**Kick-off: dome fibre splice closure**

Our network crews need a sealed dome closure for fusion splices, where outdoor fibre cables branch or run through. It hangs on walls, poles and strands, or lies in manholes that flood. Crews come back to it for years to add customers, often with gloves on.

**Capacity.** 48 splices, from cables with 12 fibres to a tube. Work on one tube's splices must leave the others undisturbed. Splice protectors are 3 mm thick and 40 to 45 mm long. No stored fibre or tube may bend tighter than a 30 mm radius.

**Cables.** Four separate cables of 6 to 15 mm, plus one uncut cable that enters as a loop, with both legs up to 15 mm. Entries not yet used must stay watertight. Any one cable may be pulled with 1,000 N without slipping or straining its fibres.

**Environment.** -40 to +60 °C, full sun, IP68 under 2 m of water. Each closure is leak-tested with 100 kPa inside.

**Access.** Opened and shut by hand without tools, with at most 100 N, and lockable with a 5 mm padlock shackle. The cables and the mounting stay in place meanwhile.

**Fits to.** Two M8 wall or pole-band bolts, 115 mm apart on a level line; M6 bolts of strand hangers; an earth lead with an M5 ring lug. All metal strength members must be bonded to that lead.

**Size and mass.** Closed, at most 350 mm high and 200 mm wide, standing out no more than 220 mm from the wall. At most 1.5 kg, since one person fits it from a ladder.

**Business.** 20,000 a year. This is a middle-priced product: cost matters, but a leak costs us more than the closure does. Processes and suppliers are open.

## Design

## What the closure has to bear

- **Leak test.** 100 kPa acts inside the seal's circle, about 62 mm in radius: 0.1 × π × 62² = 1.2 kN. I estimate another 0.9 kN to squeeze the seal, so the clamp holds 2.1 kN.
- **Cable pull.** The front entries lie 33 mm in front of the axis and the wall 105 mm behind it. 1,000 N there gives 1,000 × 138 mm = 138 N·m at the wall.
- **Flooding.** 2 m of water is 20 kPa from outside.

## Opening it without touching the cables

**1. Everything stays on the base.** Cables, trays, earth and wall bracket are fixed to the base. The dome is an empty cover that lifts straight off.

**2. A hinged hoop clamps the flanges.** Flange screws would need a tool. A threaded ring would not, but with friction of 0.25 on thread and face it needs about 2 × 900 × 0.25 × 0.065 = 29 N·m. Even on a ring of the full 200 mm that is 146 N at each hand. The hoop's V groove instead wedges the flanges together on 15° slopes. At the same friction they barely let go, as tan 15° = 0.27; release has to be tested, and the slopes made steeper if they stick. Against 2.1 kN its tension is 2 × 2,100 × tan 15° / 2π = 180 N, before friction.

**3. The latch goes over centre.** The lever has a 10.2 mm crank and an 88.6 mm handle. The groove is 0.05 mm tight on each flange, so shutting also stretches the hoop; I estimate 400 N in the link. Even at the crank's full arm that takes 400 × 10.2 / 88.6 = 46 N. Shut, the link has slackened 0.34 mm from its tightest point, so the tension holds the lever down. A 5.5 mm hole through lever and hoop takes the padlock.

**4. The seal is squeezed by a hard stop.** A 117 × 5 mm EPDM O-ring lies round a rib on the base. The dome's lip lands on the base's flange and leaves 3.8 mm for the ring: 24% squeeze, however hard the hoop pulls. The ring fills about 83% of its groove. A collar on the base centres the dome to 0.5 mm.

## Cable entries that cannot leak before use

**5. The ports are moulded shut.** Screwed glands would need a plug in every unused hole, more than one insert size for 6 to 15 mm, and a split body for the uncut loop. A closed tube needs nothing until its tip is sawn off at a step. The round ones then open to 17.3 mm, and a glue-lined shrink sleeve seals tube to cable. The oval port opens to 47 × 21 mm for the loop's two legs.

**6. The pull goes into metal first.** Six stainless anchors stand on one earth plate. A hose clip binds the sheath to each anchor, and a screwed clamp plate holds the strength member. The earth plate passes the load to the ports' rims; on the round ports, gussets lead it on into the base's wall.

**7. The same metal is the earth path.** Member, anchor, plate and a brass M5 stud are screwed metal on metal, with toothed washers at the anchors' feet and on the stud's inner end. The stud's 8 mm shoulder takes its inner nut's force, so creeping plastic cannot loosen the joint. An O-ring round the shoulder seals by its bore alone.

**8. The wall bracket is deep where it bends.** A flat 2.28 mm plate, 120 mm wide, has a section modulus of 120 × 2.28² / 6 = 104 mm³; 138 N·m would put 1,300 MPa in it. So the sheet is a skirted pan whose sides deepen into two webs, with feet 47 mm high. The bolts sit 27 mm above the feet's lower edge: 138,000 / 27 / 2 = 2.6 kN each, easy for M8: 2,600 / 36.6 = 71 MPa, against 240 MPa yield for grade 4.6. At 105 mm from the axis the wall clears the lever's tip by 13 mm; a hoop half needs 6.5 mm to back off the flanges.

## Four tubes, four pages

**9. One tray for each tube.** Each tray has two banks of six slots. Loose stacked trays would have to be lifted off, dragging their fibres along. These turn forward on pins like pages. With level pivots, a folded tray would want the same height as the one before it; so each pivot lies 7 mm behind and 5 mm above the last. The front three fold 103°, 95.7° and 90.3°. The rearmost covers no other and folds 86.2°.

**10. Bends are set by walls.** The trays' inner corners have a 30.5 mm radius, which keeps the middle of a 0.25 mm fibre on the wall at 30.4 mm; corners of 30 mm would bend it to 29.9 mm. Uncut tubes coil in a storage tray behind, round guides of 29.5 mm radius at the foot and 29.4 mm at their drafted tips. They keep a 2 mm tube's middle at 30.4 mm or more. Guides of 29 mm would give the coil 0.5 mm more room, but let the tube down to 29.9 mm at the tips.

## Materials and making at 20,000 a year

**11. The shells are polypropylene,** a UV-stabilised impact copolymer for the cold. An aluminium dome, even at 2 mm, has about 0.40 kg in its barrel against 0.20 kg for PP at 3 mm. That alone brings the closure to 1.52 kg. In the PP wall the test gives 0.1 × 54.5 / 3 = 1.8 MPa. A plain disc like the base's floor would see 0.75 × 0.1 × (50 / 4.3)² = 10 MPa, against a yield of about 25 MPa; the ports' effect on it has to be worked out.

| Pieces | Material, process | What it asks of the shape |
|---|---|---|
| Base, dome | PP, injection moulded | draft, even walls, blind screw holes, no parting line on the seal's seat |
| Tray bracket, hoop halves, lever, link | PA6-GF30, injection moulded | grooves, forks and pivot holes open to slides |
| Splice trays | ABS, injection moulded | a window under each tab and hook, so two plates suffice |
| Wall bracket | stainless 304, blanked, bent, formed | feet as free tabs, holes pierced last |
| Anchors, clamp plates, earth plate | stainless 304, progressive dies | bend radius of one thickness |
| Tray lid | 0.5 mm PC film, die-cut | plain outline and holes |
| Earth stud | brass, headed, threads rolled, nickel plated | hexagon upset from the shoulder's wire |

**Bought:** O-rings, heat-set inserts, screws, nuts, washers, knurled hinge pins and the hook-and-loop strap with buckle and tab. Splice protectors, shrink sleeves and hose clips go in the kit.

## Putting it together

1. Melt five M5 inserts into the base.
2. Put the O-ring on the earth stud and push both in from below.
3. Screw down the earth plate; fit the stud's washers and nuts.
4. Screw on six anchors, then their clamp plates.
5. Slide the wall bracket over the ports and fix it with four M5 screws.
6. Stretch the seal over its rib.
7. Key the tray bracket on to the post and fix it with one M5 screw.
8. Snap in the trays from back to front, then the lid; wrap the strap.
9. Pin the hoop, lever and link together.
10. Fit dome and hoop, and leak-test through the valve that the base still lacks.

## Check against the brief

| Target | Verdict |
|---|---|
| 48 splices, one tube at a time | Met: 4 × 12 slots for 3 mm protectors up to 45 mm long; no tray comes off |
| Bend radius 30 mm | Tray corners met for a fibre on the wall: 30.5 - 0.125 = 30.4 mm at the middle of a 0.25 mm fibre. Full tray missed: pressed into a corner, the third fibre inward would bend to 30.5 - 0.125 - 2 × 0.25 = 29.9 mm. The corners must be widened by the thickness of a full tray's bundle, still to be measured. Storage guides met: 29.4 + 1 = 30.4 mm at the middle of a 2 mm tube, at their drafted tips. Tubes crossing between trays to be tested |
| Cables 6 to 15 mm, one loop | Bores met: 17.3 mm and 47 × 21 mm; sleeve on a 6 mm cable to be tested |
| Unused entries tight | Met: moulded shut |
| 1,000 N pull | To be tested, once the anchors' necks are strengthened; see below |
| IP68 at 2 m, 100 kPa inside | IP68: to be tested. Leak test of each closure: missed, as there is no test valve. Unless a port is opened, the pressure difference must come from a vacuum chamber, which only just reaches 100 kPa. The base must get a capped test valve, which can also let off pressure before the hoop is opened; its place and seal have to be worked out, since it is one more spot that can leak |
| -40 to +60 °C, sun | To be tested; the hoop's PA6-GF30 must be a UV-stabilised grade, not yet specified |
| No tools, 100 N | No tools: met. Force: 46 N by estimate, to be tested; moulding tolerances can exceed the 0.05 mm fit, so the force at their limits has to be worked out. Gloves, with 14 mm behind the lever's tip for a finger, and years of reopening: to be tested |
| Cables and mounting stay in place | Met on the wall bracket. Missed on a strand: the hangers hold the dome, so the base comes away with its cables and must be held. The hangers must hold the wall bracket instead; the places of its M6 holes, and room to lift the dome past the strand, have to be worked out. The model below still lacks this and the test valve, and cannot be released without both |
| Padlock | Met: 5.5 mm hole |
| M8 at 115 mm, M6, M5 lug | M8 and M5 lug met: 9 mm holes, M5 stud. M6 missed: the 6.6 mm holes are in the dome's eyes, not in the wall bracket |
| Members bonded to earth | Met by the metal path; resistance to be tested |
| 350 × 200 mm, 220 mm from wall | Met: 317 × 171 mm, 197 mm |
| 1.5 kg | Met: 1.32 kg |
| Middle price | Not costed; needs prices for tools and pieces at 20,000 a year |

**Weak spots still open**

- With the whole pull on a 2 mm strength member, the anchor's neck sees 1,000 × 2.14 / 10.4 + 1,000 / 27.4 = 242 MPa. Annealed 304 may yield at 205 MPa, so expect a small set. I estimate folding near 1,400 N. The neck must be thicker: 3 mm would bring it to 1,000 × 2.5 / 18 + 1,000 / 36 = 167 MPa.
- The wall bracket should sag about 2.5 mm under that pull and keep less than 1 mm. It folds at an estimated 1,300 N, which is a thin margin. The fold has to be worked out for the thinnest, softest sheet, and the webs deepened if it comes too near 1,000 N.
- The grip of the clamp plate on smooth members needs a pull test.
- A folded tray bears only 6 to 8 N at its tip. It is a page, not a work rest, but pressing in a protector loads it too: that force must be measured, and the arms strengthened to suit.

design.py (build123d, millimetres) builds the pieces and their assembly, and ends with product, the parts list, where each made piece names the folder of its shop programs. Its other words: bodies: what moves as one, the first standing still; joins: how the copies of a body hold; joints: a tree, each at 0 in the pose drawn; after: joints that move first; holds_by: the pair that keeps a setting, or hand, or load; loose: taken away before the rest moves; flexible: thin and springy; stops: copies that meet at the end of a range; order: each copy with the way it comes from, and how far; show: about six seconds of the product at work; stands: false if it is held, hung or bolted down; mounted: what a wall, door or bench holds; comes_out: pulls right out; beside: lies by the product; yearly: how many are made in a year; spec: the ratings, loads, sizes and flows of such a product; turn: leaves its place by turning; tools: tool points with their payload. Part 1 of 2:

FILE: design.py
from math import acos, atan2, cos, degrees, dist, radians, sin, tan

from build123d import *


DRAFT = 0.6
SLOPE = tan(radians(DRAFT))
ABOVE, BELOW = (Align.CENTER, Align.CENTER, Align.MIN), (Align.CENTER, Align.CENTER, Align.MAX)


def polar(r, angle):
    return r * cos(radians(angle)), r * sin(radians(angle))


# Flanges and seal
FLANGE_R, FLANGE_Z = 67.5, 84.5
BASE_RIM, DOME_RIM = 3, 7.5
WEDGE, WEDGE_R = tan(radians(15)), 60.5  # slope of the flanges' backs and of the hoop's groove, steep enough to let go
SEAL_BORE, SEAL_CORD, SEAL_SEAT = 117, 5, 59.3  # O-ring 117 x 5, stretched 1.4 % round its seat; drawn at its free size
GLAND_H, GLAND_R = 3.8, 65.5  # squeezes the ring by 24 %
PILOT_R, PILOT_Z = 56.6, 0.5  # the dome's inner lip finds the collar before its outer lip can nip the ring

# Base
CUP_Z, FLOOR_Z, COLLAR_Z = 62.5, 66.8, 92
CUP_R, COLLAR_R, BORE_R = 53.5, 54, 50
PORT_D, PORT_WALL, PORT_DRAFT, TIP_H, TIP_STEP = 25, 2.7, 1, 4, 2.2
PORT_ANGLES = (180, 240, 300, 0)
PORTS = [polar(38.5, a) for a in PORT_ANGLES]
GUSSET_T, GUSSET_H, GUSSET_R = 2.4, 15, 33  # lead a cable's pull from its port into the cup's wall
OVAL_L, OVAL_W, OVAL_Y = 55, 29, 34  # for a looped cable
POST_Z, POST_W, POST_D, POST_CORE, FIN = 115.5, 36, 16, 13, 1.9
GATE_Y, GATE_D = 5.6, 3.6  # the sprue stands on the post
PAD_Z, PAD_D, PILOT_D = 68.5, 8, 2.7  # the earth plate lies on the ports' rims and on blind bosses for 3.5 tapping screws
INSERT_D, INSERT_L, BOSS_D = 6.4, 8, 12  # M5 heat-set inserts, 7.1 over the knurl that melts in; drawn at their hole's size
MOUNT_BOSSES = [(-41, -23), (41, -23), (-23, 13.5), (23, 13.5)]

# Cable anchors and their clamp plates, bent to a radius of their thickness
ANCHOR_T, CLAMP_T = 2.28, 1.21
ANCHOR_R, ANCHOR_W, ANCHOR_H = 25, 12, 36.2
FOOT_W, FOOT_HOLE, FOOT_HOLE_D, HEEL_R = 10, 9, 4.3, 2 * ANCHOR_T
CRADLE_Y, CRADLE_W, CRADLE_RUN, EAR_L, HORN = 15, 13, 3, 3.7, 2
BAND_W, BAND_NOTCH, EAR_FROM = 9.5, 1.2, HEEL_R + 1  # for the 9 mm band of a DIN 3017 hose clip; the ears run down to the earth plate
CRADLE_TOP = CRADLE_Y + BAND_W / 2 + HORN
TOOTH_W, TOOTH_L, TOOTH_RISE = 3.5, 5.3, 60  # its tip is in line with the port's bore, so that the cable lies straight
CLAMP_Y, CLAMP_D, CLAMP_COLLAR = 30.7, 4, 1.4  # M4 in a drawn collar
CLAMP_W, CLAMP_H, CLAMP_DEPTH, CLAMP_HOLE, CLAMP_CORNER = 17, 10.5, 5.5, 4.5, 1.5
REAR_ANCHOR_X, REAR_ANCHOR_Y = (OVAL_L - OVAL_W) / 2, 23  # two for the oval port
ANCHOR_SPOTS = [(polar(ANCHOR_R, a), a) for a in PORT_ANGLES] + [((s * REAR_ANCHOR_X, REAR_ANCHOR_Y), 90) for s in (1, -1)]
ANCHOR_SCREWS = [tuple(p - q for p, q in zip(at, polar(FOOT_HOLE, a))) for at, a in ANCHOR_SPOTS]

# Earth: anchors, plate and stud are screwed metal on metal, under toothed washers
STUD_AT, STUD_D, STUD_UP, STUD_DOWN = (-34, 24), 5, 16, 15  # M5 terminal
STUD_Z, STUD_AF, STUD_COLLAR, STUD_BOSS = 64, 13, 4, 20  # a hexagon in a pocket takes the installer's torque
SHOULDER_D, SHOULDER_L = 8, PAD_Z - STUD_Z  # the nut clamps the earth plate on this shoulder, and spares the plastic
STUD_RING, STUD_GLAND, STUD_GLAND_D = 1.5, 2.2, 10.3  # O-ring 8 x 1.5 round the shoulder, squeezed 23 % by its bore alone
STUD_LEAD, STUD_LEAD_ANGLE = 1.1, 20  # the gland's mouth leads the ring in, ISO 3601-2
STUD_THREADS = [(STUD_UP, SHOULDER_L + 0.8), (-STUD_COLLAR - STUD_DOWN, -STUD_COLLAR - 0.8)]
NUT_H, WASHER_D, WASHER_T, TOOTHED_4, TOOTHED_5 = 4.7, 10, 1, 0.5, 0.6
EARTH_T, EARTH_EDGE, EARTH_REAR, EARTH_PORT_D, TAPPING_HOLE = 2.66, 31.5, 27.5, 20, 3.8
EARTH_SCREWS, EARTH_CORNER = [polar(28, 210), polar(28, 330), (0, 14)], EARTH_EDGE / cos(radians(30))
EARTH_OUTLINE = [*[(*polar(EARTH_CORNER, a), 8) for a in (210, 270, 330)], (EARTH_EDGE, EARTH_REAR, 6), (-25, EARTH_REAR, 3), (-29, 31, 3),
                 (-41, 31, 7), (-41, 17, 7), (-EARTH_EDGE, 14, 2)]  # x, y, corner radius; an arm reaches the stud
FEET_TOP = PAD_Z + EARTH_T

# Mounting bracket
MOUNT_T, MOUNT_Z, MOUNT_HALF, MOUNT_CORNER, DRAW_R, SKIRT = 2.28, 58, 60, 20, 4, 8.5
WAIST_HALF, WAIST_FROM, WAIST_TO, WALL_Y = 47, 30, 51, 105  # the wall leaves the hoop room to open
FEET_HALF, FEET_Z, FEET_KNEE, FEET_H = 67.5, 2, 15, 47
WALL_HOLE, WALL_PITCH, WALL_Z = 9, 115, 29  # M8 wall bolts, ISO 273 medium
SIDE_Z = WALL_Z + 9  # an 18 mm socket passes under the side skirts
PORT_GAP, STUD_GAP, M5_HOLE = 1, 15, 5.5

# Splice tray: origin on its pivot, y along it, z toward its open side
TRAYS, PIVOT_Y, PIVOT_Z, TRAY_T, TRAY_STEP = 4, -12.5, 125, 7, 5
TRAY_W, TRAY_FOOT, TRAY_TOP, TRAY_R, TRAY_WALL = 95, 21.5, 165.5, 32, 1.5  # inner corners of 30.5 keep the middle of a fibre on the wall above 30
TRAY_FLOOR, TAB_Z, TAB_T = TRAY_WALL - TRAY_T / 2, 0.9, 1.1
TAB_W, TAB_L, TAB_GAP, TAB_ROWS = 10, 21, 2.5, (61, 128)
BANK_X, BANK_Y, BANK_L, SLOTS, SLOT_PITCH = 27, 94, 26, 6, 4.5  # for splice protectors 3 across when shrunk, 40 or 45 long
RIB_T, SLOT_MOUTH, HOOK_Z, LIP_L, NUB, NUB_PITCH = 1.4, 2.8, 1.2, 4, 0.2, 11  # each hook gives 0.1; ribs thick enough to fill
LID_POSTS, PRONG_W, PRONG_T, PRONG_HEAD, PRONG_Y, BARB = (63, 125.5), 4.6, 1.2, 2, 3, 0.3  # PRONG_Y: to a prong's outer face
LID_T, LID_FOOT, LID_CORNER, LID_INSET = 0.5, 30, 6, 2  # clear lid on the front tray
LID_HOLE, LID_Z = (PRONG_W + 2, 2 * PRONG_Y + 0.2), TAB_Z + TAB_T
ENTRY_X, TIE_X, TIE_Y, TIE_PITCH = 32.5, 39.5, 29, 5.3
ARM_X, ARM_W, HUB_R, PIN_D, PIN_X = 18.4, 4.4, 2.1, 3, 25.2
PIN_LAND, PIN_BEVEL = 0.5, 38  # a pin's bevel begins inside the groove that leads it to its hole
NECK_FRONT, NECK_BACK, ARM_STOP = 7.5, 11, 17  # the arms deepen as soon as the next open tray allows, and land near their roots
SWINGS = (103, 95.7, 90.3, 86.2)  # each tray comes to lie on the one before; the last covers nothing

# Tray bracket: origin under its floor, on the front of its back plate; y up, z to the back
RACK_HALF, RACK_DEPTH, RACK_FLOOR, CHEEK_X, CHEEK_OVER, LEAD_X = 24.7, 33.5, 3.5, 20.75, 4, 23.7
PIVOT_D = PIN_D + 0.25
TIE_ROOM = 1.5  # two ribs hold the last tray off the plate, so that ties pass between
RACK_Y = PIVOT_Y + (TRAYS - 0.5) * TRAY_T + TIE_ROOM
PIVOTS = [(PIVOT_Z - POST_Z + k * TRAY_STEP, PIVOT_Y - RACK_Y + k * TRAY_T) for k in range(TRAYS)]
STORE_W, STORE_FOOT, STORE_TOP, STORE_R, STORE_T, STORE_WALL = 82, 34, 185, 40, 12, 2  # storage tray
DRUM_R = 29.5  # guides that keep a stored tube's middle above a radius of 30, up to their drafted tips
STORE_FLARE = [(RACK_HALF, 0), (RACK_HALF, 27), (STORE_W / 2, 48)]
STORE_ENTRY, STORE_TIE_Y, STORE_ROWS, STORE_TAB_W, STORE_TAB_L = 24, 57, (81, 138), 7, 12
FOOT_RIBS = [((-16, 20), (16, 20)), *[((x, 10), (x, 35.2 + abs(x) / 10)) for x in (-11, 0, 11)]]

# Strap
STRAP_Z, STRAP_W, STRAP_T, PULL_T = 190, 16, 1, 0.5
BUCKLE_W, BUCKLE_H, BUCKLE_T, BUCKLE_SLOT = 13.5, 23.5, 3, 5.5
STRAP_FOLD, STRAP_END, STRAP_BULGE, PULL_FROM, PULL_TO, PULL_TIP = 18, 42, 2, 33, 12, 7
SEAM_PITCH, DIMPLE_D = (2.4, 3.2), 1.2
STACK_Y = PIVOT_Y - TRAY_T / 2

# Dome: its eyes lie along x; its grained surface is drawn smooth
DOME_H, DOME_R, DOME_DRAFT, DOME_WALL, CROWN_SAG, SHOULDER_R = 232, 57.5, 0.7, 3, 9, 21
EYES, EYE_R, EYE_OUT, EYE_T, EYE_RIM, EYE_HOLE, EYE_PAD = (44, 178.5), 10, 9.5, 6, 2, 6.6, 54  # M6 hanger bolts
SEAM_Z, BAND_PITCH, HOOP_RIBS = 208, 5.5, [77.5 + 22.5 * k for k in range(4)]
DOME_AT, DOME_TURN = (156, 13), -69

# Clamp hoop: origin in the middle of its groove, split along x
HOOP_LIP, HOOP_GROOVE, HOOP_R, HOOP_WALL, HOOP_GAP = WEDGE_R + 0.5, 69.5, 73.5, 3.5, 2.2
GRIP = 0.05  # each lip is tight on its flange, so that the shut latch stretches the hoop by 1.2
HOOP_MOUTH = (BASE_RIM + DOME_RIM) / 2 + (FLANGE_R - HOOP_LIP) * WEDGE - GRIP
TONGUE, FORK, FORK_R, PLAY, LINK_H, HOOP_PIN = 2.2, 6, 5, 0.2, 9, 4  # TONGUE, FORK and LINK_H are half heights
KNURL_D, KNURL_L = 4.08, 2.5  # the pins' knurl is 4.2 over its teeth, and drawn as a plain band
LEVER_R, LEVER_W, KNEE_ANGLE, REST_ANGLE, LOCK_ANGLE, LOCK_HOLE = 82, 9, 15.5, 44, 56, 5.5
HINGE, FULCRUM, LEVER_TIP, LEAD_IN = (-79, 0), polar(82.6, 8.4), polar(90, 70), 1.3
KNEE, CATCH, LOCK = polar(LEVER_R, KNEE_ANGLE), polar(LEVER_R, -10), polar(LEVER_R, LOCK_ANGLE)
LINK_L = dist(KNEE, CATCH)
LINK_GAP_END = LINK_L + 5
HOOP_SLACK = 0.8  # degrees by which the halves close further when no flanges lie between them
HOOP_AT = (213, 350)
HOOP_TURN = degrees(atan2(HOOP_AT[1], HOOP_AT[0]))


def up(z):
    return Plane.XY.offset(z)


def down(z):
    return Plane((0, 0, z), x_dir=(-1, 0, 0), z_dir=(0, 0, -1))


def bar(a, b, width):
    """A round-ended bar between two points, in the open sketch."""
    a, b = Vector(a), Vector(b)
    SlotCenterPoint((a + b) / 2, b, width)


def between(x0, x1, y0, y1, mode=Mode.ADD):
    """A rectangle by its edges, in the open sketch."""
    with Locations(((x0 + x1) / 2, (y0 + y1) / 2)):
        Rectangle(x1 - x0, y1 - y0, mode=mode)


def rounded(corners):
    """A polygon of (x, y, corner radius)."""
    with BuildSketch() as shape:
        Polygon([c[:2] for c in corners], align=None)
        for x, y, r in corners:
            if r:
                fillet(shape.vertices().sort_by_distance((x, y))[0], r)
    return shape.sketch


def both_sides(side):
    """Corners on the +x side, followed by their mirror images."""
    return side + [(-x, *rest) for x, *rest in side[::-1]]


def barrel(z):
    return DOME_R - z * tan(radians(DOME_DRAFT))


def dome_section(side, top, r, z0=0):
    """Half the dome's outline, moved out by side at the barrel and by top at the crown."""
    shoulder = (barrel(DOME_H - CROWN_SAG) + side, DOME_H - CROWN_SAG + top)
    with BuildSketch() as section:
        with BuildLine():
            Polyline((0, DOME_H + top), (0, z0), (barrel(z0) + side, z0), shoulder)
            TangentArc((0, DOME_H + top), shoulder, tangent=(1, 0))
        make_face()
        fillet(section.vertices().sort_by_distance(shoulder)[0], r)
    return section.sketch


def dome_eye():
    """A hanging eye, with its origin on the barrel: a web with a raised rim and hub."""
    with BuildPart() as eye:
        with BuildSketch() as outline:
            between(-2, EYE_RIM, -EYE_PAD / 2, EYE_PAD / 2)
            add(Rot(0, 0, -90) * arch(2 * EYE_R, 0, EYE_OUT + EYE_R, EYE_R - 0.5))
            fillet([v for v in outline.vertices() if abs(v.X - EYE_RIM) < 0.01 and abs(v.Y) < 2 * EYE_R], 7)
        extrude(amount=EYE_T / 2, both=True, taper=2)
        for side in (1, -1):
            with BuildSketch(up(side * EYE_T / 2)):
                offset(outline.sketch, amount=-EYE_RIM)
                between(-3, 0.3, -EYE_PAD, EYE_PAD, Mode.SUBTRACT)
                with Locations((EYE_OUT, 0)):
                    Circle(EYE_HOLE / 2 + EYE_RIM, mode=Mode.SUBTRACT)
            extrude(amount=-side * (EYE_T - DOME_WALL) / 2, mode=Mode.SUBTRACT)
        with Locations((EYE_OUT, 0)):
            Cylinder(EYE_HOLE / 2, EYE_T, mode=Mode.SUBTRACT)
    return eye.part


def make_dome():
    bands = [z + k * BAND_PITCH for z in EYES for k in range(-2, 3)]
    root, back = DOME_R - DOME_WALL / 2, DOME_RIM + (FLANGE_R - WEDGE_R) * WEDGE
    with BuildPart() as dome:
        with BuildSketch(Plane.XZ) as wall:
            add(dome_section(0, 0, SHOULDER_R, GLAND_H + 2))
            Polygon((COLLAR_R, PILOT_Z), (PILOT_R, PILOT_Z), (PILOT_R + 0.3, GLAND_H), (GLAND_R - 0.1, GLAND_H), (GLAND_R, 0), (FLANGE_R, 0),
                    (FLANGE_R, DOME_RIM), (WEDGE_R, back), (root, back + 0.4), (COLLAR_R, back), align=None)
            fillet(wall.vertices().sort_by_distance((FLANGE_R, DOME_RIM))[0], 0.8)
            fillet(wall.vertices().sort_by_distance((DOME_R, back))[0], 1)
            for z, high in [(z, 1.4) for z in bands] + [(z, 2.3) for z in HOOP_RIBS]:
                with Locations((barrel(z) - 0.5, z)):
                    Trapezoid(2.6, high + 0.5, 80, rotation=-90, align=(Align.CENTER, Align.MIN))
            between(barrel(SEAM_Z) - 1, barrel(SEAM_Z) + 0.2, SEAM_Z - 0.8, SEAM_Z)  # the mould's seam
        revolve(axis=Axis.Z)
        for turn in range(0, 360, 90):  # long ribs, which run out in the crown
            with BuildSketch(Plane.XZ.rotated((0, 0, turn))):
                add(dome_section(1.7, -0.6, SHOULDER_R - 2, bands[0]))
            extrude(amount=1.5, both=True)
        add([Pos(barrel(z), 0, z) * Rot(90, 0, 0) * Rot(0, 0, DOME_DRAFT) * dome_eye() for z in EYES])
        with BuildPart() as label:  # label pad
            with Locations((0, 0, HOOP_RIBS[0])):
                Cylinder(barrel(HOOP_RIBS[0]) + 1.2, 30)
            with BuildSketch(Plane.XZ):
                with Locations((0, HOOP_RIBS[0])):
                    RectangleRounded(40, 21, 3)
            extrude(amount=-FLANGE_R, mode=Mode.INTERSECT)
        with Locations((0, 0, DOME_H - 0.7)):  # smooth spot round the sprue's stub
            Cylinder(9.5, 1, align=ABOVE, mode=Mode.SUBTRACT)
            Cylinder(2, 1, align=ABOVE)
        with BuildSketch(Plane.XZ):
            add(dome_section(-DOME_WALL, -DOME_WALL, SHOULDER_R - DOME_WALL))
        revolve(axis=Axis.Z, mode=Mode.SUBTRACT)
    return dome.part


def port_outlines(grow=0):
    with BuildSketch() as outlines:
        with Locations(PORTS):
            Circle(PORT_D / 2 + grow)
        with Locations((0, OVAL_Y)):
            SlotOverall(OVAL_L + 2 * grow, OVAL_W + 2 * grow)
    return outlines.sketch

def make_base():
    rim, neck, seat, post_h = FLANGE_Z - BASE_RIM, FLANGE_Z - 0.5, SEAL_SEAT, POST_Z - FLOOR_Z
    back, grow = rim - (FLANGE_R - WEDGE_R) * WEDGE, post_h * SLOPE
    with BuildPart() as base:
        with BuildSketch(Plane.XZ) as wall:
            Polygon((0, CUP_Z), (CUP_R - 0.3, CUP_Z), (CUP_R, back), (WEDGE_R, back), (FLANGE_R, rim), (FLANGE_R, FLANGE_Z),
                    (seat, FLANGE_Z), (seat - 0.05, FLANGE_Z + 3), (seat - 2, FLANGE_Z + 3), (seat - 2.1, neck),  # rib inside the seal
                    (COLLAR_R + 0.1, neck), (COLLAR_R, COLLAR_Z - 3), (BORE_R + 1.7, COLLAR_Z), (BORE_R + 0.5, COLLAR_Z),
                    (BORE_R, FLOOR_Z), (0, FLOOR_Z), align=None)
            for corner, r in (((CUP_R, CUP_Z), 1.5), ((BORE_R, FLOOR_Z), 1), ((CUP_R, back), 1.5), ((COLLAR_R, neck), 0.8)):
                fillet(wall.vertices().sort_by_distance(corner)[0], r)
        revolve(axis=Axis.Z)
        with BuildSketch(down(CUP_Z)):  # ports, moulded shut, with a step that guides the saw
            add(port_outlines())
        extrude(amount=CUP_Z - TIP_H, taper=PORT_DRAFT)
        with BuildSketch(down(TIP_H)):
            add(port_outlines(-TIP_STEP))
        extrude(amount=TIP_H, taper=2)
        fillet(base.edges().group_by(Axis.Z)[0], 0.8)
        with BuildSketch(down(CUP_Z + 0.5)):  # their roots are bevelled
            add(port_outlines(1.5))
        extrude(amount=1.7, taper=45)
        with BuildPart():  # a gusset on either side of each round port
            with BuildSketch(up(FLOOR_Z)), Locations([Rot(0, 0, a) for a in PORT_ANGLES]), GridLocations(0, PORT_D - GUSSET_T, 1, 2):
                between(GUSSET_R - 3, BORE_R, -GUSSET_T / 2, GUSSET_T / 2)
            extrude(amount=GUSSET_H, taper=DRAFT)
            with Locations((0, 0, FLOOR_Z)):
                Cone(GUSSET_R, BORE_R - 3, GUSSET_H, align=ABOVE, mode=Mode.SUBTRACT)
        with BuildSketch(up(FLOOR_Z)):  # H-shaped post
            Rectangle(POST_W + 2 * grow, POST_D + 2 * grow)
            with GridLocations(POST_W + POST_CORE + 2 * grow, 0, 2, 1):
                Rectangle(POST_W, POST_D - 2 * FIN - 2 * grow, mode=Mode.SUBTRACT)
        extrude(amount=post_h, taper=DRAFT)
        for plane, high in ((up(CUP_Z), PAD_Z - CUP_Z), (up(CUP_Z + 0.5).reverse(), CUP_Z + 0.5 - MOUNT_Z)):
            for spots, d in ((EARTH_SCREWS, PAD_D), (MOUNT_BOSSES, BOSS_D)):
                with Locations([Plane((x, y, plane.origin.Z), z_dir=plane.z_dir) for x, y in spots]):
                    Cone(d / 2, d / 2 - 0.1, high, align=ABOVE)
        with BuildSketch(up(FLOOR_Z)):  # the ports' rims carry the anchors' ears, and pads their heels
            add(port_outlines())
            with Locations([Location(at, a) * Pos(-HEEL_R, 0) for at, a in ANCHOR_SPOTS]):
                Rectangle(GUSSET_T, FOOT_W)
            with Locations(STUD_AT):
                Circle(STUD_AF / 2)
        extrude(amount=PAD_Z - FLOOR_Z)
        with Locations((*STUD_AT, STUD_Z)):  # the stud's seat: the O-ring's gland, and a hexagon against turning
            Cylinder(STUD_BOSS / 2, STUD_COLLAR, align=BELOW)
            Cylinder(STUD_GLAND_D / 2, STUD_GLAND, align=ABOVE, mode=Mode.SUBTRACT)
            Cone(STUD_GLAND_D / 2 + STUD_LEAD * tan(radians(STUD_LEAD_ANGLE)), STUD_GLAND_D / 2, STUD_LEAD, align=ABOVE, mode=Mode.SUBTRACT)
            Cylinder(SHOULDER_D / 2 + 0.1, SHOULDER_L, align=ABOVE, mode=Mode.SUBTRACT)
        with BuildSketch(up(STUD_Z)):
            with Locations(STUD_AT):
                RegularPolygon(STUD_AF / 2 + 0.1, 6, major_radius=False)
        extrude(amount=-STUD_COLLAR, mode=Mode.SUBTRACT)
        with BuildSketch(down(PAD_Z)):
            add(port_outlines(-PORT_WALL))
        extrude(amount=PAD_Z - PORT_WALL, taper=PORT_DRAFT, mode=Mode.SUBTRACT)
        with BuildSketch(up(CUP_Z)):  # the post is cored from outside
            RectangleRounded(POST_CORE - 4, POST_D - 4, 2)
        extrude(amount=POST_Z - CUP_Z - INSERT_L - 4, taper=DRAFT, mode=Mode.SUBTRACT)
        with Locations([(x, y, PAD_Z) for x, y in EARTH_SCREWS]):
            Hole(PILOT_D / 2, 8)
        with Locations((0, 0, POST_Z), *[Plane((x, y, MOUNT_Z), z_dir=(0, 0, -1)) for x, y in MOUNT_BOSSES]):
            Cone(INSERT_D / 2 - 0.055, INSERT_D / 2 + 0.03, INSERT_L + 1, align=BELOW, mode=Mode.SUBTRACT)
    return base.part


def arch(width, y0, y1, r):
    """A rectangle with two round corners at y1."""
    return rounded(both_sides([(width / 2, y0, 0), (width / 2, y1, r)]))

def tray_rim(width, foot, top, r, wall, high, lower_side, entry):
    """One wall at a tray's foot, one round its sides and top, and a way in for tubes at each corner between them."""
    with BuildPart() as rim:
        for plane, inset, mode in ((up(0), 0, Mode.ADD), (down(high), wall - high * SLOPE, Mode.SUBTRACT)):
            with BuildSketch(plane), Locations((0, (foot + top) / 2)):
                RectangleRounded(width - 2 * inset, top - foot - 2 * inset, r - inset)
            extrude(amount=high, taper=DRAFT, mode=mode)
        with BuildSketch():
            between(-entry, entry, 0, foot + r)
        extrude(amount=high, taper=DRAFT, mode=Mode.INTERSECT)
        with BuildSketch():
            for inset, mode in ((0, Mode.ADD), (wall, Mode.SUBTRACT)):
                add(rounded(both_sides([*[(x - inset, y, 0) for x, y in lower_side], (width / 2 - inset, top - inset, r - inset)])), mode=mode)
        extrude(amount=high, taper=DRAFT)
    return rim.part


def tongues(width, foot, top, wall, rows, across, long, root):
    """Six round-ended shapes that reach in from a tray's rim, and begin root deep in it."""
    x, y0, y1 = width / 2 - wall, foot + wall, top - wall
    spots = [(0, y0, 0), (0, y1, 180)] + [(s * x, y, s * 90) for s in (1, -1) for y in rows]
    with BuildSketch() as shapes:
        with Locations([Location((x, y), turn) for x, y, turn in spots]):
            SlotOverall(2 * long, across, rotation=90)
        between(-x - root, x + root, y0 - root, y1 + root, Mode.INTERSECT)
    return shapes.sketch


def tray_windows():
    """The room under each tab, lip and barb, open to the back."""
    with BuildPart() as windows:
        with BuildSketch(up(-TRAY_T / 2)):
            add(tongues(TRAY_W, TRAY_FOOT, TRAY_TOP, TRAY_WALL, TAB_ROWS, TAB_W + 2 * TAB_GAP, TAB_L + TAB_GAP, 0.15))
        extrude(amount=TRAY_T / 2 + TAB_Z, taper=DRAFT)
        with BuildSketch(up(-TRAY_T / 2)):
            with Locations((0, BANK_Y)), GridLocations(2 * BANK_X, BANK_L - LIP_L, 2, 2), GridLocations(SLOT_PITCH, 0, SLOTS, 1):
                Rectangle(SLOT_PITCH - RIB_T, LIP_L + 0.6)
        extrude(amount=TRAY_T / 2 + HOOK_Z, taper=DRAFT)
        with BuildSketch(up(-TRAY_T / 2)), Locations([(0, y) for y in LID_POSTS]):
            Rectangle(PRONG_W + 2, 2 * (PRONG_Y - PRONG_T))
        extrude(amount=TRAY_T / 2 + LID_Z + LID_T, taper=DRAFT)
        with BuildSketch(up(-TRAY_T / 2)), Locations([(0, y) for y in LID_POSTS]), GridLocations(0, 2 * PRONG_Y + 1.2, 1, 2):
            Rectangle(PRONG_W + 2, 1.3)
        extrude(amount=TRAY_T - LID_T, taper=DRAFT)
    return windows.part


def pin_leads():
    """The wedges that bevel the pins' ends. They face the cheeks' sloping edges, which spring the arms inward as the tray is pushed home."""
    top = PIN_D / 2 - PIN_LAND
    with BuildPart() as leads:
        with BuildSketch(Plane.XY.rotated((degrees(atan2(TRAY_STEP, TRAY_T)), 0, 0))):
            Polygon((PIN_X, top), (PIN_X - 2 * PIN_D * tan(radians(PIN_BEVEL)), top - 2 * PIN_D), (PIN_X, top - 2 * PIN_D), align=None)
        extrude(amount=HUB_R, both=True)
        mirror(about=Plane.YZ)
    return leads.part


def make_splice_tray():
    half, barb_z, mouth = TRAY_T / 2, LID_Z + LID_T, SLOT_MOUTH / 2
    with BuildPart() as tray:
        with BuildSketch(up(-half)):
            add(arch(TRAY_W, TRAY_FOOT, TRAY_TOP, TRAY_R))
        extrude(amount=TRAY_WALL, taper=DRAFT)
        add(Pos(0, 0, -half) * tray_rim(TRAY_W, TRAY_FOOT, TRAY_TOP, TRAY_R, TRAY_WALL, TRAY_T, [(TRAY_W / 2, TRAY_FOOT - 1)], ENTRY_X))
        with BuildSketch(up(-half)):
            with GridLocations(2 * ENTRY_X, 0, 2, 1):
                between(-TRAY_WALL / 2, TRAY_WALL / 2, TRAY_FOOT - 1, TIE_Y + 0.5)
        extrude(amount=TRAY_T, taper=DRAFT)
        with BuildSketch(up(TRAY_FLOOR)):  # saddles between the tie holes
            with Locations((0, TIE_Y)), GridLocations(2 * TIE_X, 0, 2, 1):
                Rectangle(TRAY_W / 2 - ENTRY_X, TRAY_WALL)
        extrude(amount=1.5)
        with BuildSketch(up(-half)):
            with Locations((0, TIE_Y)), GridLocations(2 * TIE_X, 0, 2, 1), GridLocations(TIE_PITCH, TIE_PITCH, 3, 2):
                Rectangle(1.8, 3)
        extrude(amount=TRAY_WALL, mode=Mode.SUBTRACT)
        with BuildSketch(up(TRAY_FLOOR)):  # ribs between the splice protectors, each with two nubs that grip
            with Locations((0, BANK_Y)), GridLocations(2 * BANK_X, 0, 2, 1), GridLocations(SLOT_PITCH, 0, SLOTS + 1, 1):
                Rectangle(RIB_T, BANK_L - LIP_L)
                with Locations((RIB_T / 2, 0)), GridLocations(0, NUB_PITCH, 1, 2):
                    Rectangle(2 * NUB, 1.4)
        extrude(amount=LID_Z - TRAY_FLOOR, taper=DRAFT)
        with BuildSketch(up(TRAY_FLOOR)), Locations((0, BANK_Y)), GridLocations(2 * BANK_X, BANK_L - LIP_L, 2, 2):
            Rectangle(SLOTS * SLOT_PITCH + RIB_T, LIP_L)
        extrude(amount=LID_Z - TRAY_FLOOR, taper=DRAFT)
        for y in (BANK_Y - (BANK_L - LIP_L) / 2, BANK_Y + (BANK_L - LIP_L) / 2):  # flared slots part the end bars into hooks
            with BuildSketch(Plane.XZ.offset(-y)), GridLocations(2 * BANK_X, 0, 2, 1), GridLocations(SLOT_PITCH, 0, SLOTS, 1):
                Polygon(both_sides([(mouth, HOOK_Z), (mouth, HOOK_Z + 0.2), (mouth + 0.35, LID_Z)]), align=None)
            extrude(amount=LIP_L / 2, both=True, mode=Mode.SUBTRACT)
        with BuildSketch(up(TAB_Z)):  # tabs over the fibre loops
            add(tongues(TRAY_W, TRAY_FOOT, TRAY_TOP, TRAY_WALL, TAB_ROWS, TAB_W, TAB_L, 0.5))
        extrude(amount=TAB_T)
        with BuildSketch(up(TRAY_FLOOR)), Locations([(0, y) for y in LID_POSTS]):  # frames that the lid lies on
            RectangleRounded(PRONG_W + 5, 11.5, 1.5)
        extrude(amount=LID_Z - TRAY_FLOOR, taper=DRAFT)
        with BuildSketch(down(LID_Z)), Locations([(0, y) for y in LID_POSTS]):
            Rectangle(PRONG_W + 2.3, 8.8)
        extrude(amount=LID_Z - TRAY_FLOOR, taper=DRAFT, mode=Mode.SUBTRACT)
        with BuildSketch(up(TRAY_FLOOR)):  # split posts that hold the lid; the windows thin them under their heads
            with Locations([(0, y) for y in LID_POSTS]), GridLocations(0, 2 * PRONG_Y - PRONG_HEAD, 1, 2):
                Rectangle(PRONG_W, PRONG_HEAD + 0.1)
        extrude(amount=half - TRAY_FLOOR, taper=DRAFT)
        add(tray_windows(), mode=Mode.SUBTRACT)
        for side in (1, -1):  # barbs with a ramp each way: the lid is pressed on, and peeled off from its lower edge
            with BuildSketch(Plane.YZ), Locations([(y + side * (PRONG_Y - 0.05), 0) for y in LID_POSTS]):
                Polygon([(0, barb_z), (side * (BARB + 0.05), (barb_z + half) / 2), (0, half)][::side], align=None)
            extrude(amount=PRONG_W / 2 - 0.1, both=True)
        with BuildPart() as arms:
            with BuildSketch() as plan:
                between(ARM_X - ARM_W / 2, ARM_X + ARM_W / 2, -HUB_R - 1, TRAY_FOOT + 0.3)
                between(ARM_X - 5.5, ARM_X + 5.5, TRAY_FOOT + 0.3, TRAY_FOOT + 1.3)
                fillet([v for v in plan.vertices() if abs(v.X - ARM_X) < ARM_W and v.Y > 0], 2.5)
            extrude(amount=half, both=True, taper=DRAFT)
            with BuildSketch(Plane.YZ):
                Circle(HUB_R)
                Polygon((0, -HUB_R), (NECK_BACK, -HUB_R), (TRAY_FOOT, -half), (TRAY_TOP, -half), (TRAY_TOP, half), (TRAY_FOOT, half),
                        (NECK_FRONT, HUB_R), (0, HUB_R), align=None)
            extrude(amount=TRAY_W, mode=Mode.INTERSECT)
            with BuildSketch(Plane.YZ.offset(ARM_X)):
                Circle(PIN_D / 2)
            extrude(amount=PIN_X - ARM_X)
            mirror(about=Plane.YZ)
        add(pin_leads(), mode=Mode.SUBTRACT)
    return tray.part


def lid_outline():
    return both_sides([(TRAY_W / 2 - LID_INSET, LID_FOOT, LID_CORNER), (TRAY_W / 2 - LID_INSET, TRAY_TOP - LID_INSET, TRAY_R - LID_INSET)])


def make_tray_lid():
    with BuildPart() as lid:
        with BuildSketch():
            add(rounded(lid_outline()))
            with Locations([(0, y) for y in LID_POSTS]):
                RectangleRounded(*LID_HOLE, 1, mode=Mode.SUBTRACT)
        extrude(amount=LID_T)
    return lid.part


def store_windows():
    """The room under the storage tray's tabs, open to the front."""
    with BuildPart() as windows:
        with BuildSketch():
            add(tongues(STORE_W, STORE_FOOT, STORE_TOP, STORE_WALL, STORE_ROWS, STORE_TAB_W + 4, STORE_TAB_L + 2, 0.3))
        extrude(amount=STORE_T - STORE_WALL, taper=DRAFT)
    return windows.part


def make_tray_bracket():
    """A channel with stepped pivots, and the storage tray for uncut tubes on its back."""
    (y0, z0), rise, grow = PIVOTS[0], TRAY_STEP / TRAY_T, RACK_DEPTH * SLOPE
    cheek_top = y0 + CHEEK_OVER - z0 * rise
    arm = HUB_R + (TRAY_T / 2 - HUB_R) * (ARM_STOP - NECK_FRONT) / (TRAY_FOOT - NECK_FRONT)
    stop = Vector(0, y0, z0) + Vector(0, ARM_STOP, -arm).rotate(Axis.X, -SWINGS[0])
    with BuildPart() as rack:
        with BuildSketch(down(0)):
            between(-RACK_HALF, RACK_HALF, 0, cheek_top)
        extrude(amount=RACK_DEPTH)
        with BuildSketch(up(-RACK_DEPTH)):
            between(-CHEEK_X - grow, CHEEK_X + grow, RACK_FLOOR - grow, 2 * cheek_top)
        extrude(amount=RACK_DEPTH, taper=DRAFT, mode=Mode.SUBTRACT)
        with BuildSketch(Plane.YZ):
            Polygon((cheek_top, 0), (cheek_top - RACK_DEPTH * rise, -RACK_DEPTH), (cheek_top, -RACK_DEPTH), align=None)
        extrude(amount=RACK_HALF, both=True, mode=Mode.SUBTRACT)
        for x in (ARM_X + 1, -ARM_X - 1):  # noses that stop the front tray
            with BuildSketch(up(-RACK_DEPTH)):
                between(x - 4.5, x + 4.5, 0, RACK_FLOOR - grow)
            with BuildSketch(up(stop.Z)):
                between(x - 3.5, x + 3.5, stop.Y - 1.6, stop.Y)
            loft()
        for y, z in PIVOTS:
            with BuildSketch(up(z - 8)):
                with Locations((0, y)):
                    Rectangle(2 * (LEAD_X + 8 * SLOPE), PIN_D + 0.5)
            extrude(amount=8, taper=DRAFT, mode=Mode.SUBTRACT)
            with Locations(Plane.YZ * Pos(y, z)):
                Cylinder(PIVOT_D / 2, 2 * RACK_HALF, mode=Mode.SUBTRACT)
        with Locations((0, 0, -RACK_Y)):
            with GridLocations(POST_W - 6, 0, 2, 1):  # keys between the post's fins
                Box(2, 3, POST_D - 2 * FIN - 0.3, align=(Align.CENTER, Align.MAX, Align.CENTER))
            Cylinder(M5_HOLE / 2, 2 * RACK_FLOOR, rotation=(90, 0, 0), mode=Mode.SUBTRACT)
            Box(GATE_D + 1, 1, GATE_Y + GATE_D, align=ABOVE, mode=Mode.SUBTRACT)  # clears the stub of the base's sprue
        with BuildSketch():
            add(rounded(both_sides([*[(x, y, 0) for x, y in STORE_FLARE], (STORE_W / 2, STORE_TOP, STORE_R)])))
        extrude(amount=STORE_WALL, taper=DRAFT)
        add(tray_rim(STORE_W, STORE_FOOT, STORE_TOP, STORE_R, STORE_WALL, STORE_T, STORE_FLARE, STORE_ENTRY))
        with BuildSketch(up(STORE_WALL)):
            for a, b in FOOT_RIBS:
                bar(a, b, 1.5)
        extrude(amount=STORE_T / 2, taper=DRAFT)
        with BuildSketch(down(0)), GridLocations(2 * ARM_X, 0, 2, 1):
            between(-0.8, 0.8, STORE_TIE_Y, STORE_TOP - STORE_R / 2)
        extrude(amount=TIE_ROOM)
        with BuildSketch(up(STORE_WALL)):  # four guides inside the coil
            with Locations((0, (STORE_FOOT + STORE_TOP) / 2)):
                for r, mode in ((DRUM_R, Mode.ADD), (DRUM_R - 1.5, Mode.SUBTRACT)):
                    SlotCenterToCenter(STORE_TOP - STORE_FOOT - 2 * STORE_R, 2 * r, rotation=90, mode=mode)
                Rectangle(STORE_W, STORE_TOP - STORE_FOOT - 2 * STORE_R, mode=Mode.SUBTRACT)
                Rectangle(2 * STORE_TAB_W, STORE_TOP, mode=Mode.SUBTRACT)
        extrude(amount=STORE_T - 2 * STORE_WALL, taper=DRAFT)
        add(store_windows(), mode=Mode.SUBTRACT)
        with BuildSketch(up(STORE_T - STORE_WALL)):
            add(tongues(STORE_W, STORE_FOOT, STORE_TOP, STORE_WALL, STORE_ROWS, STORE_TAB_W, STORE_TAB_L, 1))
        extrude(amount=STORE_WALL)
        with BuildSketch():  # holes and slots for ties
            with Locations((0, STORE_TIE_Y)), GridLocations(STORE_W - 20, 0, 2, 1), GridLocations(5, 6, 2, 2):
                Rectangle(2, 3.2)
            with Locations((0, sum(STORE_ROWS) / 2)), GridLocations(19, 0, 2, 1):
                SlotOverall(26, 5, rotation=90)
        extrude(amount=STORE_WALL, mode=Mode.SUBTRACT)
    return rack.part


def mount_body(inset):
    """The solid that the bracket's outside (inset 0) or inside (inset MOUNT_T) lies on."""
    side = [(MOUNT_HALF, -MOUNT_HALF, MOUNT_CORNER), (MOUNT_HALF, WAIST_FROM, 30), (WAIST_HALF, WAIST_TO, 50),
            (WAIST_HALF, WALL_Y - MOUNT_T, MOUNT_T), (FEET_HALF + 15, WALL_Y - MOUNT_T, 8), (FEET_HALF + 15, WALL_Y + 20, 8)]
    with BuildPart() as body:
        with BuildSketch(up(FEET_Z - 10)):
            add(rounded(both_sides(side)))
            if inset:
                offset(amount=-inset)
        extrude(amount=MOUNT_Z - inset - FEET_Z + 10)
        fillet(body.edges().group_by(Axis.Z)[-1], DRAW_R + MOUNT_T - inset)
    return body.part


def make_mounting_bracket():
    """A shallow pan, open toward the wall; each side skirt deepens to a web, and the web's end is bent out as a foot."""
    feet_top, plate_end, front, over = FEET_Z + FEET_H, WALL_Y - 3 * MOUNT_T, -MOUNT_HALF - 1, MOUNT_Z + 1
    with BuildPart() as mount:
        add(mount_body(0))
        add(mount_body(MOUNT_T), mode=Mode.SUBTRACT)
        with BuildSketch(Plane.YZ):
            add(rounded([(front, MOUNT_Z - SKIRT, 0), (MOUNT_CORNER - MOUNT_HALF, MOUNT_Z - SKIRT, 30), (0, SIDE_Z, 30), (WAIST_TO, SIDE_Z, 20),
                         (plate_end - 4, FEET_Z, 10), (WALL_Y + 1, FEET_Z, 0), (WALL_Y + 1, feet_top, 0), (plate_end, feet_top, 2),
                         (plate_end, over, 0), (front, over, 0)]))
        extrude(amount=2 * FEET_HALF, both=True, mode=Mode.INTERSECT)
        with BuildSketch(Plane.XZ):
            add(rounded(both_sides([(MOUNT_HALF, FEET_Z, 4), (FEET_HALF, FEET_KNEE, 8), (FEET_HALF, feet_top, 5), (-front, feet_top, 0), (-front, over, 0)])))
        extrude(amount=2 * WALL_Y, both=True, mode=Mode.INTERSECT)
        with BuildSketch(up(MOUNT_Z)):
            add(port_outlines(PORT_GAP))
            with Locations(MOUNT_BOSSES):
                Circle(M5_HOLE / 2)
            bar(STUD_AT, (-REAR_ANCHOR_X, OVAL_Y), STUD_GAP)  # stands clear of the earth stud and its nuts
        extrude(amount=-MOUNT_T, mode=Mode.SUBTRACT)
        with Locations([(s * WALL_PITCH / 2, WALL_Y, WALL_Z) for s in (1, -1)]):
            Cylinder(WALL_HOLE / 2, 2 * MOUNT_T, rotation=(90, 0, 0), mode=Mode.SUBTRACT)
    return mount.part

def ear_edge():
    """An ear's free edge, from its sole up: how far it reaches beyond its bend, y and corner radius. The clip's band lies between the horns."""
    y0, y1, notch = CRADLE_Y - BAND_W / 2, CRADLE_Y + BAND_W / 2, EAR_L - BAND_NOTCH
    return [(0, 0, 0), (EAR_L, 0, 0), (EAR_L, y0, 0), (notch, y0, 1), (notch, y1, 1), (EAR_L, y1, 0), (EAR_L, CRADLE_TOP, 0)]


def make_cable_anchor():
    """Origin under the heel, on the face toward the cable; y up, z toward the cable."""
    t, r, neck, web = ANCHOR_T, HEEL_R - ANCHOR_T, ANCHOR_W / 2, CRADLE_W / 2
    with BuildPart() as anchor:
        with BuildSketch(Plane.YZ) as side:
            Polygon((0, 0), (0, -FOOT_HOLE), (t, -FOOT_HOLE), (t, -t), (EAR_FROM, -t), (EAR_FROM, 0), align=None)
            fillet(side.vertices().sort_by_distance((0, 0))[0], r + t)
            fillet(side.vertices().sort_by_distance((t, -t))[0], r)
        extrude(amount=FOOT_W / 2, both=True)
        with Locations((0, t / 2, -FOOT_HOLE)):
            Cylinder(FOOT_W / 2, t, arc_size=180, rotation=(-90, 0, 0), align=(Align.CENTER, Align.MIN, Align.CENTER))
            Cylinder(FOOT_HOLE_D / 2, t, rotation=(90, 0, 0), mode=Mode.SUBTRACT)
        with BuildSketch(up(-t)):
            add(rounded(both_sides([(web, EAR_FROM, 0), (web, CRADLE_TOP, 0), (neck, CRADLE_TOP + CRADLE_RUN, 0), (neck, ANCHOR_H, CLAMP_CORNER)])))
        extrude(amount=t)
        with BuildPart():  # two ears make a channel of the strip, and stand on the earth plate
            with BuildSketch(Plane.YZ.offset(web)):
                between(EAR_FROM, CRADLE_TOP, -t, 0)
            revolve(axis=Axis((web, 0, r), (0, -1, 0)), revolution_arc=90)
            with BuildSketch(Plane((web + HEEL_R, 0, r), x_dir=(0, 0, 1), z_dir=(-1, 0, 0))):
                add(rounded([*ear_edge(), (0, CRADLE_TOP, 0)]))
            extrude(amount=t)
            mirror(about=Plane.YZ)
        with Locations((0, CRADLE_Y - TOOTH_L / 2, -t / 2)):  # a lanced tooth bites the sheath
            Box(TOOTH_W, TOOTH_L, t, align=(Align.CENTER, Align.MIN, Align.CENTER), mode=Mode.SUBTRACT)
            Box(TOOTH_W, TOOTH_L, t, rotation=(TOOTH_RISE, 0, 0), align=(Align.CENTER, Align.MIN, Align.CENTER))
        with Locations((0, CLAMP_Y, 0)):
            Cylinder((CLAMP_D + t) / 2, t + CLAMP_COLLAR, align=BELOW)
            Hole(CLAMP_D / 2, t + CLAMP_COLLAR)
    return anchor.part


def make_clamp_plate():
    """Squeezes a cable's strength member against the anchor; its flanges keep the member in."""
    t = CLAMP_T
    with BuildPart() as plate:
        with BuildSketch(Plane.XZ):
            add(arch(CLAMP_W, t - CLAMP_DEPTH, t, 2 * t))
            add(arch(CLAMP_W - 2 * t, t - CLAMP_DEPTH, 0, t), mode=Mode.SUBTRACT)
        extrude(amount=CLAMP_H / 2, both=True)
        fillet(plate.edges().filter_by(Axis.X).group_by(Axis.Z)[0], CLAMP_CORNER)
        Cylinder(CLAMP_HOLE / 2, 2 * t, mode=Mode.SUBTRACT)
    return plate.part


def earth_window():
    """The earth plate's opening for the post."""
    gap = 0.9
    x, core, y0, y1 = POST_W / 2 + gap, POST_CORE / 2 + gap, POST_D / 2 - FIN - gap, POST_D / 2 + gap
    side = [(x, -y1), (x, -y0), (core, -y0), (core, y0), (x, y0), (x, y1)]
    return [(s * x, s * y, 0.8) for s in (1, -1) for x, y in side]


def make_earth_plate():
    """Carries the anchors in tapped holes and bonds them to the stud."""
    with BuildPart() as plate:
        with BuildSketch():
            add(rounded(EARTH_OUTLINE))
            add(rounded(earth_window()), mode=Mode.SUBTRACT)
            for spots, d in ((PORTS, EARTH_PORT_D), (EARTH_SCREWS, TAPPING_HOLE), (ANCHOR_SCREWS, CLAMP_D), ([STUD_AT], M5_HOLE)):
                with Locations(spots):
                    Circle(d / 2, mode=Mode.SUBTRACT)
        extrude(amount=EARTH_T)
    return plate.part


def make_earth_stud():
    with BuildPart() as stud:
        with Locations((0, 0, -STUD_COLLAR - STUD_DOWN)):
            Cylinder(STUD_D / 2, STUD_DOWN + STUD_COLLAR + STUD_UP, align=ABOVE)
        Cylinder(SHOULDER_D / 2, SHOULDER_L, align=ABOVE)
        circles = stud.edges().filter_by(GeomType.CIRCLE)
        chamfer(circles.group_by(Axis.Z)[0] + circles.group_by(Axis.Z)[-1] + circles.group_by(SortBy.RADIUS)[-1].group_by(Axis.Z)[-1], 0.4)
        with BuildSketch():
            RegularPolygon(STUD_AF / 2, 6, major_radius=False)
        extrude(amount=-STUD_COLLAR)
    return stud.part


def strap_side(gap=0):
    """The tape's middle line along the stack's right side, from back to front."""
    x = TRAY_W / 2 + STRAP_T / 2 + gap
    return [(STORE_W / 2 + STRAP_T / 2 + gap / 2, RACK_Y + STORE_T + STRAP_T / 2 + gap), (x, RACK_Y + STRAP_T / 2 + gap / 2), (x + STRAP_BULGE, 0)]

def strap_path():
    """From the fold at the buckle's left bar, round the stack, through the buckle and back over itself."""
    inner = STACK_Y - STRAP_T / 2
    outer, over, slot = inner - STRAP_T - 0.05, inner - BUCKLE_T - STRAP_T, (BUCKLE_SLOT - STRAP_T) / 2
    right = [*strap_side(), (TRAY_W / 2 + STRAP_T / 2, inner), (slot, inner), (slot, over), (BUCKLE_W / 2 + 1, over), (BUCKLE_W / 2 + 7, outer)]
    return [(-STRAP_FOLD, outer), *[(-x, y) for x, y in right[::-1]], *right, (STRAP_END, outer)]


def pull_path():
    """From the tape's end round the right side to the back."""
    gap = (STRAP_T + PULL_T) / 2 + 0.05
    front, side = strap_path()[-1][1] - gap, strap_side(gap)
    return [(PULL_FROM, front), (TRAY_W / 2 - 2, front), (side[1][0], front + 2), *side[::-1], (PULL_TO, side[0][1])]


def tape(path, t, seam_x):
    with BuildPart() as band:
        with BuildSketch():
            with BuildLine():
                FilletPolyline(path, radius=STRAP_T + t / 2)
            trace(line_width=t)
        extrude(amount=STRAP_W / 2, both=True)
        with BuildPart(mode=Mode.SUBTRACT):  # dimples of the seam that joins the layers
            with BuildSketch(Plane.XZ.offset(-STACK_Y + 1.5 * STRAP_T)), Locations((seam_x, 0)), GridLocations(*SEAM_PITCH, 4, 5):
                Circle(DIMPLE_D / 2)
            extrude(amount=2 * BUCKLE_T)
            add(Pos(0, DIMPLE_D / 2) * band.part, mode=Mode.SUBTRACT)
    return band.part


def make_strap():
    return tape(strap_path(), STRAP_T, 1.9 * SEAM_PITCH[0] - STRAP_FOLD)


def make_pull_tab():
    band = tape(pull_path(), PULL_T, PULL_FROM + 1.9 * SEAM_PITCH[0])
    with BuildPart() as tab:
        add(band)
        fillet(tab.edges().filter_by(Axis.Y).group_by(Axis.X)[0], PULL_TIP)
    return tab.part


def make_buckle():
    with BuildPart() as buckle:
        with BuildSketch():
            RectangleRounded(BUCKLE_W, BUCKLE_H, 4)
            RectangleRounded(BUCKLE_SLOT, STRAP_W + 1.5, 0.6, mode=Mode.SUBTRACT)
        extrude(amount=BUCKLE_T / 2, both=True)
        fillet(buckle.faces().filter_by(Axis.Z).edges(), 1.1)
    return buckle.part


def half_ring(side, lugs):
    """One half of the hoop, on the +y or -y side, with its lugs."""
    high, low = HOOP_MOUTH + HOOP_WALL, HOOP_MOUTH - (HOOP_GROOVE - HOOP_LIP) * WEDGE
    edge = high - (HOOP_R - HOOP_LIP) * WEDGE
    with BuildPart() as ring:
        with BuildSketch(Plane.XZ) as section:
            Polygon((0, -high), (HOOP_LIP, -high), (HOOP_R - 0.15, -edge), (HOOP_R, 0), (HOOP_R - 0.15, edge), (HOOP_LIP, high), (0, high), align=None)
            fillet(section.vertices().group_by(Axis.X)[-2], 1.5)
        revolve(axis=Axis.Z)
        split(bisect_by=Plane((0, side * HOOP_GAP / 2, 0), z_dir=(0, side, 0)))
        add(lugs)
        with BuildSketch(Plane.XZ):
            groove = [(0, high), (HOOP_LIP + 0.1, high), (HOOP_LIP, HOOP_MOUTH), (HOOP_GROOVE, low)]
            Polygon(*[(r, -z) for r, z in groove], *groove[::-1], align=None)
        revolve(axis=Axis.Z, mode=Mode.SUBTRACT)
    return ring.part


def lock_funnel():
    """Flares the padlock fork's mouth, and guides the lever in."""
    gap, start, run = TONGUE + PLAY, LEVER_R + FORK_R - 1.5 * LEAD_IN, 45
    with BuildPart() as funnel:
        with BuildSketch(Plane.XZ.rotated((0, 0, LOCK_ANGLE))):
            Polygon((start, -gap), (start + run, -gap - run / 1.5), (start + run, gap + run / 1.5), (start, gap), align=None)
        extrude(amount=run, both=True)
    return funnel.part


def make_lever_half():
    with BuildPart() as forks:  # for the hinge, the lever and a padlock
        with BuildSketch():
            bar(HINGE, polar(HOOP_GROOVE, 168), 2 * FORK_R)
            bar(FULCRUM, polar(HOOP_GROOVE, 7.5), 2 * FORK_R)
            bar(LOCK, polar(HOOP_GROOVE, LOCK_ANGLE + 2), 2 * FORK_R)
        extrude(amount=FORK, both=True, taper=1)
        Box(4 * HOOP_R, 4 * HOOP_R, 2 * (TONGUE + PLAY), mode=Mode.SUBTRACT)
        add(lock_funnel(), mode=Mode.SUBTRACT)
        for at, d in ((HINGE, HOOP_PIN), (FULCRUM, HOOP_PIN), (LOCK, LOCK_HOLE)):
            with Locations(at):
                Cylinder(d / 2, 2 * FORK, mode=Mode.SUBTRACT)
    return half_ring(1, forks.part)


def make_hook_half():
    x, y = CATCH
    with BuildPart() as lugs:
        with BuildSketch() as plan:
            Polygon((HOOP_GROOVE, -HOOP_GAP / 2), (HOOP_GROOVE - 3, y - 10), (x - HOOP_PIN / 2 - 1, y), (x, y), (x, y + 0.7), (x + 6, y + 0.7),
                    (x + 6, y + 7), (HOOP_R + 2, -HOOP_GAP / 2), align=None)
            fillet(plan.vertices().group_by(Axis.X)[-1], 1.5)
            bar(HINGE, polar(HOOP_GROOVE, -168), 2 * FORK_R)
            with Locations(HINGE, CATCH):
                Circle((HOOP_PIN + PLAY) / 2, mode=Mode.SUBTRACT)
        extrude(amount=TONGUE, both=True)
    return half_ring(-1, lugs.part)


def make_lever():
    def arc(start, end):
        return Edge.make_circle(LEVER_R, start_angle=start, end_angle=end)

    with BuildPart() as lever:
        with BuildSketch():
            bar(FULCRUM, KNEE, LEVER_W)
            SlotArc(arc(KNEE_ANGLE, LOCK_ANGLE + 6), LEVER_W)
            bar(polar(LEVER_R, REST_ANGLE), polar(HOOP_R + 2, REST_ANGLE), 4)  # rests on the hoop
        extrude(amount=TONGUE, both=True)
        with BuildSketch():
            SlotArc(arc(KNEE_ANGLE, LOCK_ANGLE - 8), LEVER_W - 0.2)
            bar(polar(LEVER_R + 2, LOCK_ANGLE + 7), LEVER_TIP, 4)  # stands off the hoop for a finger
        extrude(amount=FORK, both=True, taper=1)
        for side in (1, -1):  # the tongue is bevelled where it enters the padlock fork
            with BuildSketch(Plane.XZ.rotated((0, 0, LOCK_ANGLE - 4.5))), Locations((LEVER_R - LEVER_W / 2, side * TONGUE)):
                Rectangle(1.4 * LEAD_IN, 1.4 * LEAD_IN, rotation=45)
            revolve(axis=Axis.Z, revolution_arc=9, mode=Mode.SUBTRACT)
        for plane in (down(FORK), up(-FORK)):  # pockets between ribs
            with BuildSketch(plane):
                with PolarLocations(LEVER_R, 4, KNEE_ANGLE + 7, 30):
                    RectangleRounded(LEVER_W - 4.5, 8.5, 1)
                if plane.z_dir.Z < 0:
                    mirror(about=Plane.YZ, mode=Mode.REPLACE)
            extrude(amount=FORK - 1.5, taper=1, mode=Mode.SUBTRACT)
        for at, d in ((FULCRUM, HOOP_PIN + PLAY), (KNEE, HOOP_PIN + PLAY), (LOCK, LOCK_HOLE)):
            with Locations(at):
                Cylinder(d / 2, 2 * FORK, mode=Mode.SUBTRACT)
    return lever.part


def link_gap():
    with BuildPart() as gap:
        with BuildSketch(Plane.YZ.offset(-LEVER_W / 2)):
            Rectangle(2 * LEVER_W, 2 * (FORK + 2 * PLAY))
        extrude(amount=LINK_GAP_END + LEVER_W / 2, taper=DRAFT)
    return gap.part


def make_link():
    """Origin on the knee pin; the catch pin lies along x, and a wall beyond it joins the two cheeks."""
    with BuildPart() as link:
        with BuildSketch():
            with Locations((-LEVER_W / 2, 0)):
                RectangleRounded(LINK_GAP_END + LEVER_W / 2 + HOOP_WALL, LEVER_W, 3, align=(Align.MIN, Align.CENTER))
        extrude(amount=LINK_H, both=True, taper=1)
        add(link_gap(), mode=Mode.SUBTRACT)
        with Locations((0, 0), (LINK_L, 0)):
            Cylinder(HOOP_PIN / 2, 2 * LINK_H, mode=Mode.SUBTRACT)
    return link.part


def make_screw(d, length, head_d, head_h, point):
    """A pan head screw with a cross recess."""
    with BuildPart() as screw:
        with BuildSketch(Plane.XZ) as section:
            Polygon((0, -length), (d / 2 - min(point, 0.39 * d), -length), (d / 2, point - length), (d / 2, 0), (head_d / 2, 0),
                    (head_d / 2, head_h), (0, head_h), align=None)
            fillet(section.vertices().sort_by_distance((head_d, head_h))[0], 0.6 * head_h)
        revolve(axis=Axis.Z)
        with BuildSketch(down(head_h)):
            Rectangle(0.55 * head_d, 0.14 * head_d)
            Rectangle(0.14 * head_d, 0.55 * head_d)
        extrude(amount=0.6 * head_h, mode=Mode.SUBTRACT)
    return screw.part


def make_ring(bore, d, length):
    """A washer or insert, from z = 0 to length."""
    with BuildPart() as ring:
        with BuildSketch():
            Circle(d / 2)
            Circle(bore / 2, mode=Mode.SUBTRACT)
        extrude(amount=length)
    return ring.part


def make_pin(length):
    """A hinge pin for plastics, with a knurl at the end that goes in last."""
    with BuildPart() as pin:
        Cylinder(HOOP_PIN / 2, length, align=ABOVE)
        with Locations((0, 0, length)):
            Cylinder(KNURL_D / 2, KNURL_L, align=BELOW)
    return pin.part


def make_nut():
    with BuildPart() as nut:
        with BuildSketch():
            RegularPolygon(4, 6, major_radius=False)
            Circle(STUD_D / 2, mode=Mode.SUBTRACT)
        extrude(amount=NUT_H)
    return nut.part


def make_o_ring(bore, cord):
    with BuildPart() as ring:
        Torus((bore + cord) / 2, cord / 2)
    return ring.part


# Places
ANCHORS = [Plane((*at, FEET_TOP), x_dir=(*polar(1, a + 90), 0), z_dir=(*polar(1, a), 0)).location for at, a in ANCHOR_SPOTS]
CLAMPS = [place * Pos(0, CLAMP_Y) for place in ANCHORS]
